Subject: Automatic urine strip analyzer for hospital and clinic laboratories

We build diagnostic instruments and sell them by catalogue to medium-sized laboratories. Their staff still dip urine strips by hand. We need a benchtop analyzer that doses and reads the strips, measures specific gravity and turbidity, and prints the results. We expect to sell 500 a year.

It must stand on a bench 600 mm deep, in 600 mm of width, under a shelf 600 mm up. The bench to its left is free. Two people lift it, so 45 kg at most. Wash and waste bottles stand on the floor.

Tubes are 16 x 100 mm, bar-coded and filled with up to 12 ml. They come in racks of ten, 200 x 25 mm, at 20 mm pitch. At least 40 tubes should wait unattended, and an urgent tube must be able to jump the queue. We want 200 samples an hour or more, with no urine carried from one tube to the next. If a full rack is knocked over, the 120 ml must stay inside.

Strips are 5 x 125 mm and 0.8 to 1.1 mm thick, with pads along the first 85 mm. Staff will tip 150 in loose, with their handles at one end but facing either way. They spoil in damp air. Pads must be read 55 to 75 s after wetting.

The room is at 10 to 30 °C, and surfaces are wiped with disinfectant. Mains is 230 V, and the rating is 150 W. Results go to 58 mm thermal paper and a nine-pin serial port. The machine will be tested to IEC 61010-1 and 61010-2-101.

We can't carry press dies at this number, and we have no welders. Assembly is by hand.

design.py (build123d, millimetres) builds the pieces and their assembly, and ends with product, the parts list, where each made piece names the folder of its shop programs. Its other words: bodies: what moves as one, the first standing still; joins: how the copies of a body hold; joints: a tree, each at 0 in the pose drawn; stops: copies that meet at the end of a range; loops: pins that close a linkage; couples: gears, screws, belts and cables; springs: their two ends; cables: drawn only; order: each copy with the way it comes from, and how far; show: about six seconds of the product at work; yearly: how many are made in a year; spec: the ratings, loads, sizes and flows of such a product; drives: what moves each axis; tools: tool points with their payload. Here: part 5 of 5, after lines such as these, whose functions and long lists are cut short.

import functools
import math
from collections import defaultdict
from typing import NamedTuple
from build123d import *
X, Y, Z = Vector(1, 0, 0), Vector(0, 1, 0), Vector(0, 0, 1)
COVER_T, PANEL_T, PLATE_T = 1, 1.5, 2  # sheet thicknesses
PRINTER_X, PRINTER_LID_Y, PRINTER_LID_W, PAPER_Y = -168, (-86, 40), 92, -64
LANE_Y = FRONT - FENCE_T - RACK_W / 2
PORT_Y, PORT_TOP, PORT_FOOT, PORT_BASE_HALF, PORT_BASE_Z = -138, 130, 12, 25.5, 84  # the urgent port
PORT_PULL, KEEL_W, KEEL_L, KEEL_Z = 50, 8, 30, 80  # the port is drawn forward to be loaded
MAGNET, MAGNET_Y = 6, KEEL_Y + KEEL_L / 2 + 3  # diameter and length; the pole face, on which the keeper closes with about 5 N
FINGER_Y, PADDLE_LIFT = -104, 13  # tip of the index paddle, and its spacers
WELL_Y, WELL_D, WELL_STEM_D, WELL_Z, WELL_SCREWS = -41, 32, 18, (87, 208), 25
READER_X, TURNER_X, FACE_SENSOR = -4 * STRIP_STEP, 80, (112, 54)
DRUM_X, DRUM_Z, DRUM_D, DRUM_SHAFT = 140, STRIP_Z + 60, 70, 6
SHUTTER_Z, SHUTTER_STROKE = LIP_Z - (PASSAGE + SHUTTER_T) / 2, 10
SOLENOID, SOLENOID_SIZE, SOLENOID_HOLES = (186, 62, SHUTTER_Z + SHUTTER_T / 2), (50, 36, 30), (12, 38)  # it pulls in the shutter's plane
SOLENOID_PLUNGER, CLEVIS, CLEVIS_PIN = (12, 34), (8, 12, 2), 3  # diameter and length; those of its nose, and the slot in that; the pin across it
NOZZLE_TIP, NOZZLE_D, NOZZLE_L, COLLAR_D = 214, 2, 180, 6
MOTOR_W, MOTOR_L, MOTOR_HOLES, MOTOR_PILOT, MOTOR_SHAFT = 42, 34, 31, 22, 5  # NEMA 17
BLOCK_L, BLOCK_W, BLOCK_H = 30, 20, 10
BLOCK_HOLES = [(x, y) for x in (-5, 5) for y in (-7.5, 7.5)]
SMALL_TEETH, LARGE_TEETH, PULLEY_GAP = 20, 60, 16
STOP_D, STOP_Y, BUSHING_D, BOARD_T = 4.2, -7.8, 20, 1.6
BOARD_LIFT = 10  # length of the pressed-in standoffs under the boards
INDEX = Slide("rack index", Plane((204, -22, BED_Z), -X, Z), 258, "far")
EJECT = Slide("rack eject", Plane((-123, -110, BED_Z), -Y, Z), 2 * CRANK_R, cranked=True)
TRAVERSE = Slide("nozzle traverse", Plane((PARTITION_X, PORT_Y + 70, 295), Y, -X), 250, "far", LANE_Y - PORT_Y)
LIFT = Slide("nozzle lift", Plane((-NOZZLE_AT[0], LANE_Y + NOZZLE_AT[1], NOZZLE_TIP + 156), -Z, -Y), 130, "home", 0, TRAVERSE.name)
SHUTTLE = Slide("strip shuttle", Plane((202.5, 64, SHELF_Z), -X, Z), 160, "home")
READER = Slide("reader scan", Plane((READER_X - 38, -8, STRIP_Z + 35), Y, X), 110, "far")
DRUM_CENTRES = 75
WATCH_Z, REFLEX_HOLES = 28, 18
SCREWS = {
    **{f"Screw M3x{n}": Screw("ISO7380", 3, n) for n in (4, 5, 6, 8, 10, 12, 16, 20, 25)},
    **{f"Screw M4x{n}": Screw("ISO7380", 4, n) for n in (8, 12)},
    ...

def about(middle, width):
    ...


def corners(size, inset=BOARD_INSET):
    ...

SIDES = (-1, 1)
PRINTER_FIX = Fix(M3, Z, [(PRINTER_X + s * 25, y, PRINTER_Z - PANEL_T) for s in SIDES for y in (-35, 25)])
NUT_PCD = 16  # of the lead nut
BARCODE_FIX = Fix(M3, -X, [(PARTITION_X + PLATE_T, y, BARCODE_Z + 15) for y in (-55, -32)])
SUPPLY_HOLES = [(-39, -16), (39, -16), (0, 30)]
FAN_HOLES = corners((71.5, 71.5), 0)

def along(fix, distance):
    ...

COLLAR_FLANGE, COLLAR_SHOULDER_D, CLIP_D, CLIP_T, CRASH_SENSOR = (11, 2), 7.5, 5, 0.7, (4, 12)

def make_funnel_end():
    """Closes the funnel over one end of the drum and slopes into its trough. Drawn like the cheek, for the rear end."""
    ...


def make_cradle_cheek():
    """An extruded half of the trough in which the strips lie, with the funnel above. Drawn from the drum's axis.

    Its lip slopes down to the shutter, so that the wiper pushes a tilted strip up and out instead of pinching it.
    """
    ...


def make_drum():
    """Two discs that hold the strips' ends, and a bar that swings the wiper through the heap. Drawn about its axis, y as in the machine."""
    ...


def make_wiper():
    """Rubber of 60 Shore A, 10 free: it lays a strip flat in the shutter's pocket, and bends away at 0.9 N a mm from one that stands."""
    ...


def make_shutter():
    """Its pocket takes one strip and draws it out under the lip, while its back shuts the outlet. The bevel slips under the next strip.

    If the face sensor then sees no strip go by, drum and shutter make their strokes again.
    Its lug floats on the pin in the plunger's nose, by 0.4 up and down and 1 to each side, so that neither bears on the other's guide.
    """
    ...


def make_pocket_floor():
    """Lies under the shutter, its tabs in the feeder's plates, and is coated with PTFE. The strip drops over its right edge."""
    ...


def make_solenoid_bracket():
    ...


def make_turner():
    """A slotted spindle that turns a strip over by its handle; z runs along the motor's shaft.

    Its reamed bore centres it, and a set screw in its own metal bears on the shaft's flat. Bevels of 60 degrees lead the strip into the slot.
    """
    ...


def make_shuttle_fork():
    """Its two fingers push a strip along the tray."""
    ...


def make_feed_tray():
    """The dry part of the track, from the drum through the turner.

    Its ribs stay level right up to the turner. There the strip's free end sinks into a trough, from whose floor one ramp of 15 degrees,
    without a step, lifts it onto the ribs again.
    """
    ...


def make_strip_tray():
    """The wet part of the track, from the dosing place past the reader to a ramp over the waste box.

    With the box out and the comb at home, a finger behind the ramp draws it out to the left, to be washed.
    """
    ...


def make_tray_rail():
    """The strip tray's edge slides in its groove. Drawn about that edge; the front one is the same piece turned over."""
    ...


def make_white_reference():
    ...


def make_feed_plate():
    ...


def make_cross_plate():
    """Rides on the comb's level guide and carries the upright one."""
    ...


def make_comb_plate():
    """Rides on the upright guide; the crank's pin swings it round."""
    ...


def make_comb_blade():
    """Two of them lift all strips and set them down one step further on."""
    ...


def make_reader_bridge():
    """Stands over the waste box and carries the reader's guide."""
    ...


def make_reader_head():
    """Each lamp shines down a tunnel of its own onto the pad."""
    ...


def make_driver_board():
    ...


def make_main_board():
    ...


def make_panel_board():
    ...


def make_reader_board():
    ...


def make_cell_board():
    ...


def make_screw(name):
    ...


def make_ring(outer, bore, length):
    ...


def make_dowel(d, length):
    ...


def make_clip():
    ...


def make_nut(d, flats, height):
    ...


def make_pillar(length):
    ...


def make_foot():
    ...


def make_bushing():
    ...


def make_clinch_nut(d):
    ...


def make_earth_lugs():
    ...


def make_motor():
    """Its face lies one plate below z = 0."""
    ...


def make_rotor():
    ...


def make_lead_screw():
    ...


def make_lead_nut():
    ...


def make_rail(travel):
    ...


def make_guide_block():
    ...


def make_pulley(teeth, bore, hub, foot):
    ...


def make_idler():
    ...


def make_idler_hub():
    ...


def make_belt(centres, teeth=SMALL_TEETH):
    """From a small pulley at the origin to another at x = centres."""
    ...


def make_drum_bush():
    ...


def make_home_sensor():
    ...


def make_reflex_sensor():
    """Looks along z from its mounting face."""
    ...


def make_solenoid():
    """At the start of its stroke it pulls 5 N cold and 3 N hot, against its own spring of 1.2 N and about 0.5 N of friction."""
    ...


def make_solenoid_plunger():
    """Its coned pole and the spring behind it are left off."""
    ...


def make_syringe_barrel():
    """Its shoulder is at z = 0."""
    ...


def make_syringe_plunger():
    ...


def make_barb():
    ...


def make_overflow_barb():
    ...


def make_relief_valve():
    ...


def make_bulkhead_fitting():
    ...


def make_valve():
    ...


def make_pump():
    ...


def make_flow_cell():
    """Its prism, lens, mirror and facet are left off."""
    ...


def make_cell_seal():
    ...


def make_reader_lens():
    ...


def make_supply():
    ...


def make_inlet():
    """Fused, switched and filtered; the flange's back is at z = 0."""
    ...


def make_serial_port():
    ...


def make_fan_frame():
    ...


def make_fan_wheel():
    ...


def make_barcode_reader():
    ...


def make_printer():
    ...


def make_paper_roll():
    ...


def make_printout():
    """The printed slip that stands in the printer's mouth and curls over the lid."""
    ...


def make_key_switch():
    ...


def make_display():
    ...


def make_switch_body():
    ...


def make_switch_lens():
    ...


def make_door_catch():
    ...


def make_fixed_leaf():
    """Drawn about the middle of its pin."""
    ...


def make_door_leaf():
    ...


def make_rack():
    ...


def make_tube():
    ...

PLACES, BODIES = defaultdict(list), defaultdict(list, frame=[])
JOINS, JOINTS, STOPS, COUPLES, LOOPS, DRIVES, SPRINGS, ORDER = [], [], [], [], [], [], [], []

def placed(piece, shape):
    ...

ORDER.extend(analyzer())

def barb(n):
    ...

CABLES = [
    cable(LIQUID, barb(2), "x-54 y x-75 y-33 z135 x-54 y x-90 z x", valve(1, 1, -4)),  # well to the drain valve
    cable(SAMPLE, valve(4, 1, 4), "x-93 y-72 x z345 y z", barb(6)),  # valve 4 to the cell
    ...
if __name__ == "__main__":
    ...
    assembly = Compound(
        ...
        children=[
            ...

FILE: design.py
            *placed("Cradle cheek", make_cradle_cheek()),  # Cradle cheek
            *placed("Funnel end", make_funnel_end()),  # Funnel end
            *placed("Drum", make_drum()),  # Drum
            *placed("Wiper", make_wiper()),  # Wiper
            *placed("Solenoid bracket", make_solenoid_bracket()),  # Solenoid bracket
            *placed("Shutter", make_shutter()),  # Shutter
            *placed("Pocket floor", make_pocket_floor()),  # Pocket floor
            *placed("Turner", make_turner()),  # Turner
            *placed("Shuttle fork", make_shuttle_fork()),  # Shuttle fork
            *placed("Feed tray", make_feed_tray()),  # Feed tray
            *placed("Strip tray", make_strip_tray()),  # Strip tray
            *placed("Tray rail", make_tray_rail()),  # Tray rail
            *placed("White reference", make_white_reference()),  # White reference
            *placed("Feed plate", make_feed_plate()),  # Feed plate
            *placed("Cross plate", make_cross_plate()),  # Cross plate
            *placed("Comb plate", make_comb_plate()),  # Comb plate
            *placed("Comb blade", make_comb_blade()),  # Comb blade
            *placed("Reader bridge", make_reader_bridge()),  # Reader bridge
            *placed("Reader head", make_reader_head()),  # Reader head
            *placed("Driver board", make_driver_board()),  # Driver board
            *placed("Main board", make_main_board()),  # Main board
            *placed("Panel board", make_panel_board()),  # Panel board
            *placed("Reader board", make_reader_board()),  # Reader board
            *placed("Cell board", make_cell_board()),  # Cell board
            *placed("Motor", make_motor()),  # Motor
            *placed("Rotor", make_rotor()),  # Rotor
            *placed("Syringe motor", make_motor()),  # Syringe motor
            *placed("Lead screw", make_lead_screw()),  # Lead screw
            *placed("Lead nut", make_lead_nut()),  # Lead nut
            *placed("Rail 60", make_rail(EJECT.travel)),  # Rail 60
            *placed("Rail 140", make_rail(READER.travel)),  # Rail 140
            *placed("Rail 160", make_rail(LIFT.travel)),  # Rail 160
            *placed("Rail 190", make_rail(SHUTTLE.travel)),  # Rail 190
            *placed("Rail 280", make_rail(TRAVERSE.travel)),  # Rail 280
            *placed("Rail 288", make_rail(INDEX.travel)),  # Rail 288
            *placed("Guide block", make_guide_block()),  # Guide block
            *placed("Pulley", make_pulley(SMALL_TEETH, MOTOR_SHAFT, 16, 0.5)),  # Pulley
            *placed("Drum pulley", make_pulley(LARGE_TEETH, DRUM_SHAFT, 16, 2.5)),  # Drum pulley
            *placed("Idler", make_idler()),  # Idler
            *placed("Idler hub", make_idler_hub()),  # Idler hub
            *placed("Belt 142", make_belt(READER.travel + 2 * PULLEY_GAP)),  # Belt 142
            *placed("Belt 162", make_belt(LIFT.travel + 2 * PULLEY_GAP)),  # Belt 162
            *placed("Belt 192", make_belt(SHUTTLE.travel + 2 * PULLEY_GAP)),  # Belt 192
            *placed("Belt 282", make_belt(TRAVERSE.travel + 2 * PULLEY_GAP)),  # Belt 282
            *placed("Belt 290", make_belt(INDEX.travel + 2 * PULLEY_GAP)),  # Belt 290
            *placed("Drum belt", make_belt(DRUM_CENTRES, LARGE_TEETH)),  # Drum belt
            *placed("Drum bush", make_drum_bush()),  # Drum bush
            *placed("Drum pin", make_dowel(DRUM_SHAFT, 26)),  # Drum pin
            *placed("Drum shaft", make_dowel(DRUM_SHAFT, 40)),  # Drum shaft
            *placed("Comb pin", make_dowel(MOTOR_SHAFT, 26)),  # Comb pin
            *placed("Yoke pin", make_dowel(MOTOR_SHAFT, 12)),  # Yoke pin
            *placed("Hinge pin", make_dowel(3, 14)),  # Hinge pin
            *placed("Door pin", make_dowel(3, 24)),  # Door pin
            *placed("Port magnet", make_dowel(MAGNET, MAGNET)),  # Port magnet
            *placed("Syringe seal", make_ring(11, 6.4, 1)),  # Syringe seal
            *placed("Spacer", make_ring(6, 3.2, PADDLE_LIFT)),  # Spacer
            *placed("Nut M3", make_nut(3, 5.5, 2.4)),  # Nut M3
            *placed("E-clip", make_clip()),  # E-clip
            *placed("Clinch nut M3", make_clinch_nut(3)),  # Clinch nut M3
            *placed("Clinch nut M4", make_clinch_nut(4)),  # Clinch nut M4
            *placed("Cover stud", make_ring(STOP_D, 3, 4)),  # Cover stud
            *placed("Solenoid", make_solenoid()),  # Solenoid
            *placed("Solenoid plunger", make_solenoid_plunger()),  # Solenoid plunger
            *placed("Clevis pin", make_ring(CLEVIS_PIN, 1.8, CLEVIS[0])),  # Clevis pin
            *placed("Home sensor", make_home_sensor()),  # Home sensor
            *placed("Reflex sensor", make_reflex_sensor()),  # Reflex sensor
            *placed("Crash sensor", make_dowel(*CRASH_SENSOR)),  # Crash sensor
            *placed("Sensor nut", make_nut(CRASH_SENSOR[0], 6, 2)),  # Sensor nut
            *placed("Barcode reader", make_barcode_reader()),  # Barcode reader
            *placed("Door catch", make_door_catch()),  # Door catch
            *placed("Fixed leaf", make_fixed_leaf()),  # Fixed leaf
            *placed("Door leaf", make_door_leaf()),  # Door leaf
            *placed("Syringe barrel", make_syringe_barrel()),  # Syringe barrel
            *placed("Syringe plunger", make_syringe_plunger()),  # Syringe plunger
            *placed("Flow cell", make_flow_cell()),  # Flow cell
            *placed("Cell seal", make_cell_seal()),  # Cell seal
            *placed("Reader lens", make_reader_lens()),  # Reader lens
            *placed("Valve", make_valve()),  # Valve
            *placed("Pump", make_pump()),  # Pump
            *placed("Barb", make_barb()),  # Barb
            *placed("Overflow barb", make_overflow_barb()),  # Overflow barb
            *placed("Relief valve", make_relief_valve()),  # Relief valve
            *placed("Bulkhead fitting", make_bulkhead_fitting()),  # Bulkhead fitting
            *placed("Bulkhead nut", make_nut(8, 13, 4)),  # Bulkhead nut
            *placed("Supply", make_supply()),  # Supply
            *placed("Mains inlet", make_inlet()),  # Mains inlet
            *placed("Earth lugs", make_earth_lugs()),  # Earth lugs
            *placed("Serial port", make_serial_port()),  # Serial port
            *placed("Fan", make_fan_frame()),  # Fan
            *placed("Fan wheel", make_fan_wheel()),  # Fan wheel
            *placed("Printer", make_printer()),  # Printer
            *placed("Key switch", make_key_switch()),  # Key switch
            *placed("Display", make_display()),  # Display
            *placed("Power switch", make_switch_body()),  # Power switch
            *placed("Switch lens", make_switch_lens()),  # Switch lens
            *placed("Switch nut", make_nut(16, 19, 3)),  # Switch nut
            *placed("Stop post", make_ring(STOP_D, 3, 12)),  # Stop post
            *placed("Board standoff", make_ring(STOP_D, 3, BOARD_LIFT)),  # Board standoff
            *placed("Cover standoff", make_ring(STOP_D, 3, 6)),  # Cover standoff
            *placed("Pillar 25", make_pillar(25)),  # Pillar 25
            *placed("Pillar 35", make_pillar(35)),  # Pillar 35
            *placed("Pillar 60", make_pillar(60)),  # Pillar 60
            *placed("Pillar 65", make_pillar(65)),  # Pillar 65
            *placed("Bushing", make_bushing()),  # Bushing
            *placed("Foot", make_foot()),  # Foot
            *placed("Rack", make_rack()),  # Rack
            *placed("Tube", make_tube()),  # Tube
            *placed("Paper roll", make_paper_roll()),  # Paper roll
            *placed("Printout", make_printout()),  # Printout
            *placed("Screw M3x4", make_screw("Screw M3x4")),  # Screw M3x4
            *placed("Screw M3x5", make_screw("Screw M3x5")),  # Screw M3x5
            *placed("Screw M3x6", make_screw("Screw M3x6")),  # Screw M3x6
            *placed("Screw M3x8", make_screw("Screw M3x8")),  # Screw M3x8
            *placed("Screw M3x10", make_screw("Screw M3x10")),  # Screw M3x10
            *placed("Screw M3x12", make_screw("Screw M3x12")),  # Screw M3x12
            *placed("Screw M3x16", make_screw("Screw M3x16")),  # Screw M3x16
            *placed("Screw M3x20", make_screw("Screw M3x20")),  # Screw M3x20
            *placed("Screw M3x25", make_screw("Screw M3x25")),  # Screw M3x25
            *placed("Screw M4x8", make_screw("Screw M4x8")),  # Screw M4x8
            *placed("Screw M4x12", make_screw("Screw M4x12")),  # Screw M4x12
            *placed("Cap screw M3x8", make_screw("Cap screw M3x8")),  # Cap screw M3x8
            *placed("Cap screw M3x40", make_screw("Cap screw M3x40")),  # Cap screw M3x40
            *placed("Countersunk screw M3x8", make_screw("Countersunk screw M3x8")),  # Countersunk screw M3x8
            *placed("Deck screw M3x8", make_screw("Deck screw M3x8")),  # Deck screw M3x8
            *placed("Set screw M3x5", make_screw("Set screw M3x5")),  # Set screw M3x5
            *placed("Tapping screw 2.2x6.5", make_screw("Tapping screw 2.2x6.5")),  # Tapping screw 2.2x6.5
            *placed("Tapping screw 2.9x9.5", make_screw("Tapping screw 2.9x9.5")),  # Tapping screw 2.9x9.5
            *placed("Tapping screw 2.9x13", make_screw("Tapping screw 2.9x13")),  # Tapping screw 2.9x13
            *placed("Tapping screw 2.9x19", make_screw("Tapping screw 2.9x19")),  # Tapping screw 2.9x19
        ]
    )

IVORY, PAINT, SMOKE, BLACK, WHITE = "#ddd3ba plastic", "#ddd3ba paint", "#0e0d0d plastic", "black plastic", "white plastic"
STEEL, ZINC, BOARD = "stainless steel", "zinc steel", "green plastic"
ACETAL, STAINLESS, GALVANISED = "acetal (POM)", "stainless steel 304", "galvanised steel DX51D"
MADE = {
    "Tower front": ("ABS V0", IVORY),
    "Service door": ("ABS V0", IVORY),
    "Nozzle guard": ("PC", SMOKE),
    "Tower top": ("ABS V0", IVORY),
    "Printer lid": ("PC", SMOKE),
    "Feeder front": ("ABS V0", IVORY),
    "Feeder top": ("ABS V0", IVORY),
    "Hopper frame": ("ABS", "#2b2622 plastic"),
    "Hopper lid": ("PC", "#3c3833 plastic"),
    "Lid knob": ("PA12", BLACK),
    "Desiccant cup": ("PA12", WHITE),
    "Desiccant cap": ("PA12", WHITE),
    "Lid gasket": ("foam", "black rubber"),
    "Sampler shell": ("ABS V0", IVORY),
    "Waste box": ("PP", "grey plastic"),
    "Box rail": (ACETAL, WHITE),
    "Overlay": ("PET", "#33373b plastic"),
    "Key mat": ("silicone", "#cfcdc6 plastic"),
    "Start key": ("silicone", "#6f93cf plastic"),
    "Stop key": ("silicone", "#e8801c plastic"),
    "Standby key": ("silicone", "#c4552a plastic"),
    "Light pipe": ("acrylic", "#9fbf9a plastic"),
    "Left cover": ("steel DC01", PAINT),
    "Right cover": ("steel DC01", PAINT),
    "Tower side": ("steel DC01", PAINT),
    "Rear panel": ("steel DC01", PAINT),
    "Switch panel": ("steel DC01", "#bdb49f paint"),
    "Steel wall": (STAINLESS, STEEL),
    "Wall strip": (STAINLESS, STEEL),
    "Guard plate": (STAINLESS, STEEL),
    "Scanner window": ("acrylic", "#160b0b plastic"),
    "Lane fence": ("ABS", BLACK),
    "Deck": ("aluminium 5052-H32", "#4a4a4a paint"),
    "Deck window": ("acrylic", "clear"),
    "Left cheek": ("steel DC01", "black paint"),
    "Right cheek": ("steel DC01", "black paint"),
    "Port base": (ACETAL, BLACK),
    "Urgent port": (ACETAL, BLACK),
    "Port keeper": ("stainless steel 430", STEEL),
    "Sampler tub": ("ABS V0", IVORY),
    "Sampler bed": (GALVANISED, ZINC),
    "Pawl bar": (STAINLESS, STEEL),
    "Ejector": (STAINLESS, STEEL),
    "Index paddle": (STAINLESS, STEEL),
    "Base": (GALVANISED, ZINC),
    "Shelf": (GALVANISED, ZINC),
    "Left upright": (GALVANISED, ZINC),
    "Right upright": (GALVANISED, ZINC),
    "Partition": (GALVANISED, ZINC),
    "Front carrier": (GALVANISED, ZINC),
    "Loop bracket": (GALVANISED, ZINC),
    "Printer shelf": (GALVANISED, ZINC),
    "Sensor bracket": (GALVANISED, ZINC),
    "Carriage": ("aluminium 6061-T6", "aluminium"),
    "Crank": ("aluminium 6061-T6", "aluminium"),
    "Lift bracket": (GALVANISED, ZINC),
    "Nozzle holder": (ACETAL, WHITE),
    "Nozzle collar": ("stainless steel 316", STEEL),
    "Nozzle spring": (STAINLESS, STEEL),
    "Nozzle": ("stainless steel 316", STEEL),
    "Wash well": ("PP", WHITE),
    "Fluid panel": (STAINLESS, STEEL),
    "Syringe bracket": (GALVANISED, ZINC),
    "Plunger arm": (STAINLESS, STEEL),
    "Syringe head": ("acrylic", "clear"),
    "Cell block": ("acrylic", BLACK),
    "Feeder front plate": (GALVANISED, ZINC),
    "Feeder rear plate": (GALVANISED, ZINC),
    "Cradle cheek": ("aluminium 6063-T6", "aluminium"),
    "Funnel end": ("PA12", WHITE),
    "Drum": ("ABS", BLACK),
    "Wiper": ("rubber EPDM", "black rubber"),
    "Solenoid bracket": (GALVANISED, ZINC),
    "Shutter": (STAINLESS, STEEL),
    "Pocket floor": (STAINLESS, STEEL),
    "Turner": ("aluminium 6061-T6", "aluminium"),
    "Shuttle fork": (STAINLESS, STEEL),
    "Feed tray": ("ABS", "dark grey plastic"),
    "Strip tray": ("ABS", "dark grey plastic"),
    "Tray rail": ("PA12", WHITE),
    "White reference": ("acrylic", WHITE),
    "Feed plate": (GALVANISED, ZINC),
    "Cross plate": (GALVANISED, ZINC),
    "Comb plate": (ACETAL, WHITE),
    "Comb blade": (STAINLESS, STEEL),
    "Reader bridge": (GALVANISED, ZINC),
    "Reader head": ("PA12", BLACK),
    "Driver board": ("FR4", BOARD),
    "Main board": ("FR4", BOARD),
    "Panel board": ("FR4", BOARD),
    "Reader board": ("FR4", BOARD),
    "Cell board": ("FR4", BOARD),
    "Feeder rail": (GALVANISED, ZINC),
}


def thread(start, way, length, d=3, pitch=0.5, male=False):
    return {"male": male, "d": d, "pitch": pitch, "from": start, "to": Vector(start) + way * length}


def sold(name, finish, grams=None, threads=None):
    return {key: value for key, value in (("bought", name), ("finish", finish), ("grams", grams), ("threads", threads)) if value}


def belt(name):
    return {**sold(name, "black rubber"), "material": "rubber"}


def pillar(length):
    return {**sold(f"hexagon pillar M3 x {length}, male and female", "brass", None, [thread((0, 0, 0), -Z, 5, male=True), thread((0, 0, length), -Z, 9)]), "material": "brass C360"}


STEPPER, SCREW_STEPPER = "stepper motor NEMA 17 x 34, 1.3 A, 0.28 N m", "lead screw stepper motor NEMA 17 x 34, 1.3 A, Tr8 x 2 with nut"
GUIDE, IDLER, HINGE = "miniature ball guide MGN9C", "idler pulley GT2 on a ball bearing", "die-cast corner hinge 30 long"
COIL, FAN = "open-frame pull solenoid 24 V 19 W at 25 % duty, 5 N at 10 mm, slotted plunger, return spring 1.2 N", "fan with brushless motor 80 x 25, 24 V 2 W"
GLASS_SYRINGE, PUSH_SWITCH = "glass syringe 2.5 ml, stroke 30, PTFE tip, 1/4-28", "lighted push switch 16 mm, 24 V"
MOTOR_THREADS = [thread((x, y, -PLATE_T), -Z, 4.5) for x, y in corners((MOTOR_HOLES, MOTOR_HOLES), 0)]
SCREW_FINISH = {"Deck": "blackened steel", "Set": "blackened steel", "Tapping": ZINC}
BOUGHT = {
    "Motor": sold(STEPPER, "blackened steel", 175, MOTOR_THREADS),
    "Rotor": sold(STEPPER, STEEL, 55),
    "Syringe motor": sold(SCREW_STEPPER, "blackened steel", 175, MOTOR_THREADS),
    "Lead screw": sold(SCREW_STEPPER, STEEL, 85),
    "Lead nut": sold(SCREW_STEPPER, "brass", 14, [thread((x, 0, 0), -Z, 4.5) for x in about(0, NUT_PCD)]),
    "Rail 60": sold(GUIDE, STEEL, 23),
    "Rail 140": sold(GUIDE, STEEL, 53),
    "Rail 160": sold(GUIDE, STEEL, 61),
    "Rail 190": sold(GUIDE, STEEL, 72),
    "Rail 280": sold(GUIDE, STEEL, 106),
    "Rail 288": sold(GUIDE, STEEL, 109),
    "Guide block": sold(GUIDE, STEEL, 16, [thread((x, y, BLOCK_H), -Z, 3.5) for x, y in BLOCK_HOLES]),
    "Pulley": sold("timing pulley GT2, 20 teeth, bore 5", "aluminium", 6, [thread((8, 0, 4), -X, 5.5)]),
    "Drum pulley": sold("timing pulley GT2, 60 teeth, bore 6", "aluminium", 30, [thread((8, 0, 5), -X, 5)]),
    "Idler": sold(IDLER, "aluminium", 3),
    "Idler hub": sold(IDLER, STEEL, 3),
    "Belt 142": belt("timing belt GT2, 6 x 324"),
    "Belt 162": belt("timing belt GT2, 6 x 364"),
    "Belt 192": belt("timing belt GT2, 6 x 424"),
    "Belt 282": belt("timing belt GT2, 6 x 604"),
    "Belt 290": belt("timing belt GT2, 6 x 620"),
    "Drum belt": belt("timing belt GT2, 6 x 232"),
    "Drum bush": {**sold("flanged plain bearing 6 x 8 x 5", "dark grey plastic"), "material": ACETAL},
    "Drum pin": sold("half-length grooved pin, ISO 8745, 6 x 26", STEEL),
    "Drum shaft": sold("half-length grooved pin, ISO 8745, 6 x 40", STEEL),
    "Comb pin": sold("ISO2338 5x26", STEEL),
    "Yoke pin": sold("ISO2338 5x12", STEEL),
    "Hinge pin": sold("ISO2338 3x14", STEEL),
    "Door pin": sold("ISO2338 3x24", STEEL),
    "Port magnet": sold("MAGNET 6x6", STEEL),
    "Syringe seal": {**sold("sealing washer EPDM 6.4 x 11 x 1", "black rubber"), "material": "rubber EPDM"},
    "Spacer": {**sold("spacer sleeve 3.2 x 6 x 13", "brass"), "material": "brass C360"},
    "Nut M3": sold("ISO4032 M3", STEEL),
    "E-clip": sold("DIN6799 5", STEEL),
    "Clinch nut M3": sold("CLINCH M3", STEEL),
    "Clinch nut M4": sold("CLINCH M4", STEEL),
    "Cover stud": sold("STANDOFF M3x4", STEEL),
    "Solenoid": sold(COIL, ZINC, 210, [thread((x, 0, -SOLENOID_SIZE[2] / 2), Z, 4) for x in SOLENOID_HOLES]),
    "Solenoid plunger": sold(COIL, STEEL, 34),
    "Clevis pin": sold("slotted spring pin, ISO 8752, 3 x 8", STEEL),
    "Home sensor": sold("slotted optical sensor 5 V", BLACK, 1),
    "Reflex sensor": sold("reflective optical sensor 5 V, analogue output", BLACK, 2, [thread((x, 0, 0), -Z, 5.5) for x in about(0, REFLEX_HOLES)]),
    "Crash sensor": sold("inductive proximity sensor M4 x 0.5 x 12, 5 to 30 V", STEEL, 1, [thread((0, 0, 0), Z, CRASH_SENSOR[1], 4, 0.5, True)]),
    "Sensor nut": sold("lock nut M4 x 0.5, 6 across flats, sold with the sensor", STEEL, threads=[thread((0, 0, 0), Z, 2, 4, 0.5)]),
    "Barcode reader": sold("bar-code CCD module 5 V, window 38, field 50 degrees", BLACK, 60, [thread(p, -X, 5) for p in along(BARCODE_FIX, PLATE_T)]),
    "Door catch": sold("magnetic catch with interlock switch 24 V 0.5 A", BLACK, 18, [thread((s * 10, 10, 0), Z, 5.5) for s in SIDES]),
    "Fixed leaf": sold(HINGE, ZINC, 14),
    "Door leaf": sold(HINGE, ZINC, 11),
    "Syringe barrel": {**sold(GLASS_SYRINGE, "clear", 12, [thread((0, 0, 0), Z, 7, 6.35, 0.907, True)]), "material": "glass"},
    "Syringe plunger": sold(GLASS_SYRINGE, STEEL, 11, [thread((0, 0, 0), Z, 5.5)]),
    "Flow cell": {**sold("refractometer flow cell, bore 2, with 45 degree prism, lens f 20, mirror and side facet", "clear", 24), "material": "glass"},
    "Cell seal": {**sold("ORING 2x1", "black rubber"), "material": "rubber EPDM"},
    "Reader lens": {**sold("plano-convex lens, diameter 5, focal length 4", "clear", 0.1), "material": "glass"},
    "Valve": sold("three-way isolation valve 24 V 2.5 W", WHITE, 35),
    "Pump": sold("diaphragm liquid pump 24 V 4 W", WHITE, 90),
    "Barb": {**sold("barbed fitting M5 with captive gasket", WHITE, None, [thread((0, 0, 0), -Z, 5, 5, 0.8, True)]), "material": "PP"},
    "Overflow barb": {**sold("barbed fitting M8 with captive gasket, bore 4", WHITE, None, [thread((0, 0, 0), -Z, 7, 8, 1.25, True)]), "material": "PP"},
    "Relief valve": {**sold("relief check valve M5 with barb, opens at 2 bar", WHITE, None, [thread((0, 0, 0), -Z, 5, 5, 0.8, True)]), "material": "PP"},
    "Bulkhead fitting": {**sold("barbed bulkhead fitting M8", WHITE, None, [thread((0, 0, 0), -Z, 8, 8, 1.25, True)]), "material": "PP"},
    "Bulkhead nut": sold("ISO4035 M8", STEEL),
    "Supply": sold("enclosed power supply 100-240 V to 24 V 150 W", "aluminium", 480, [thread((x, y, 0), Z, 5) for x, y in SUPPLY_HOLES]),
    "Mains inlet": sold("IEC C14 inlet 250 V with switch, fuse T3.15 A and filter", BLACK, 65),
    "Earth lugs": sold("earth ring terminals M4 with toothed washer", "brass"),
    "Serial port": sold("nine-pin D connector", STEEL, 8, [thread((x, 0, 0), -Z, 5) for x in (-12.5, 12.5)]),
    "Fan": sold(FAN, BLACK, 55, [thread((x, y, 0), -Z, 25, 4, 0.7) for x, y in FAN_HOLES]),
    "Fan wheel": sold(FAN, BLACK, 25),
    "Printer": sold("thermal printer for 58 mm paper, 24 V", BLACK, 260, [thread((x - PRINTER_X, y, 0), Z, 5) for x, y, z in PRINTER_FIX.seats]),
    "Key switch": sold("tactile switch 6 x 6 x 2.5", BLACK, 0.2),
    "Display": sold("character display 2 x 20, 5 V", "#56682a plastic", 20),
    "Power switch": sold(PUSH_SWITCH, BLACK, 6, [thread((0, 0, 0), -Z, 9, 16, 1, True)]),
    "Switch lens": sold(PUSH_SWITCH, "#9fe23a plastic", 1),
    "Switch nut": sold("panel nut M16 x 1", STEEL, None, [thread((0, 0, 0), Z, 3, 16, 1)]),
    "Stop post": sold("STANDOFF M3x12", STEEL),
    "Board standoff": sold("STANDOFF M3x10", STEEL),
    "Cover standoff": sold("STANDOFF M3x6", STEEL),
    "Pillar 25": pillar(25),
    "Pillar 35": pillar(35),
    "Pillar 60": pillar(60),
    "Pillar 65": pillar(65),
    "Bushing": {**sold("snap-in cable bushing for a 20 mm hole", BLACK), "material": "PA6"},
    "Foot": sold("FOOT 20x4", "black rubber"),
    "Rack": {**sold("ten-tube sample rack", "#e6dfcb plastic", 60), "prop": True},
    "Tube": {**sold("sample tube 16 x 100", "clear", 5), "prop": True},
    "Paper roll": {**sold("thermal paper roll 58 mm", WHITE, 65), "material": "paper", "prop": True},
    "Printout": {**sold("slip of thermal paper 58 mm", WHITE, 1), "material": "paper", "prop": True},
    # Set screws, the door's pivot and all screws that ride on a carriage go in with thread locker
    **{name: sold(f"{s.standard} {'' if s.standard == 'TAPPING' else 'M'}{s.d}x{s.length}", SCREW_FINISH.get(name.split()[0], STEEL)) for name, s in SCREWS.items()},
}

product = {
    "name": "Automatic urine strip analyzer",
    "yearly": 500,
    "pieces": {**{name: {"folder": name.lower().replace(" ", "_"), "material": material, "finish": finish} for name, (material, finish) in MADE.items()}, **BOUGHT},
    "bodies": BODIES,
    "joins": JOINS,
    "joints": JOINTS,
    "stops": STOPS,
    "loops": LOOPS,
    "couples": COUPLES,
    "drives": DRIVES,
    "springs": SPRINGS,
    "tools": [{"on": "Nozzle-1", "at": (0, LANE_Y, NOZZLE_TIP), "payload_kg": 0.001}],
    "cables": CABLES,
    "order": ORDER,
    "show": [
        {"move": {"lid lock": 90, "urgent port": PORT_PULL, "service door": 80, "feeder door": 50}, "seconds": 0.5},
        {"move": {"hopper lid": 80}, "seconds": 0.4},
        {"move": {"hopper lid": 0, "urgent port": 0, "service door": 0, "feeder door": 0}, "seconds": 0.5},
        {"move": {"lid lock": 0, "rack infeed": 130, "strip drum": -35, "nozzle traverse": PORT_Y - LANE_Y, "syringe": 30}, "seconds": 0.6},
        {"move": {"rack infeed": 0, "strip drum": 25, "nozzle lift": 120}, "seconds": 0.6},
        {"move": {"rack index": 120, "syringe": 10, "shutter": SHUTTER_STROKE}, "seconds": 0.4},
        {"move": {"nozzle lift": 0, "shutter": 0}, "seconds": 0.5},
        {"move": {"rack index": INDEX.travel, "nozzle traverse": 8 - LANE_Y, "strip drum": 0, "strip shuttle": SHUTTLE.travel - TURNER_X}, "seconds": 0.6},
        {"move": {"eject crank": 90, "strip shuttle": SHUTTLE.travel - TURNER_X - 8}, "seconds": 0.2},
        {"move": {"eject crank": 180, "strip turner": 180}, "seconds": 0.3},
        {"move": {"eject crank": 360, "strip shuttle": SHUTTLE.travel}, "seconds": 0.4},
        {"move": {"nozzle traverse": 80 - LANE_Y, "syringe": 30, "strip shuttle": 0, "rack index": 0}, "seconds": 0.6},
        {"move": {"nozzle traverse": WELL_Y - LANE_Y, "reaction feed": 360, "strip turner": 0}, "seconds": 0.6},
        {"move": {"nozzle lift": 112, "reader scan": READER.travel, "syringe": 0}, "seconds": 0.5},
        {"move": {"nozzle lift": 0, "reader scan": 0}, "seconds": 0.4},
    ],
    "spec": {
        "size": [530, 530, 530],
        "grams": 37000,
        "volts": 230,
        "watts": 150,
        "flows": [
            {"of": "water", "bar": 2, "in": (0, LANE_Y, NOZZLE_TIP + 1), "out": (0, LANE_Y, NOZZLE_TIP + NOZZLE_L - 1), "bore": 0.8},
            {"of": "water", "bar": 2, "in": barb(5).at + Z, "out": barb(6).at - Z, "bore": 1},
        ],
    },
}
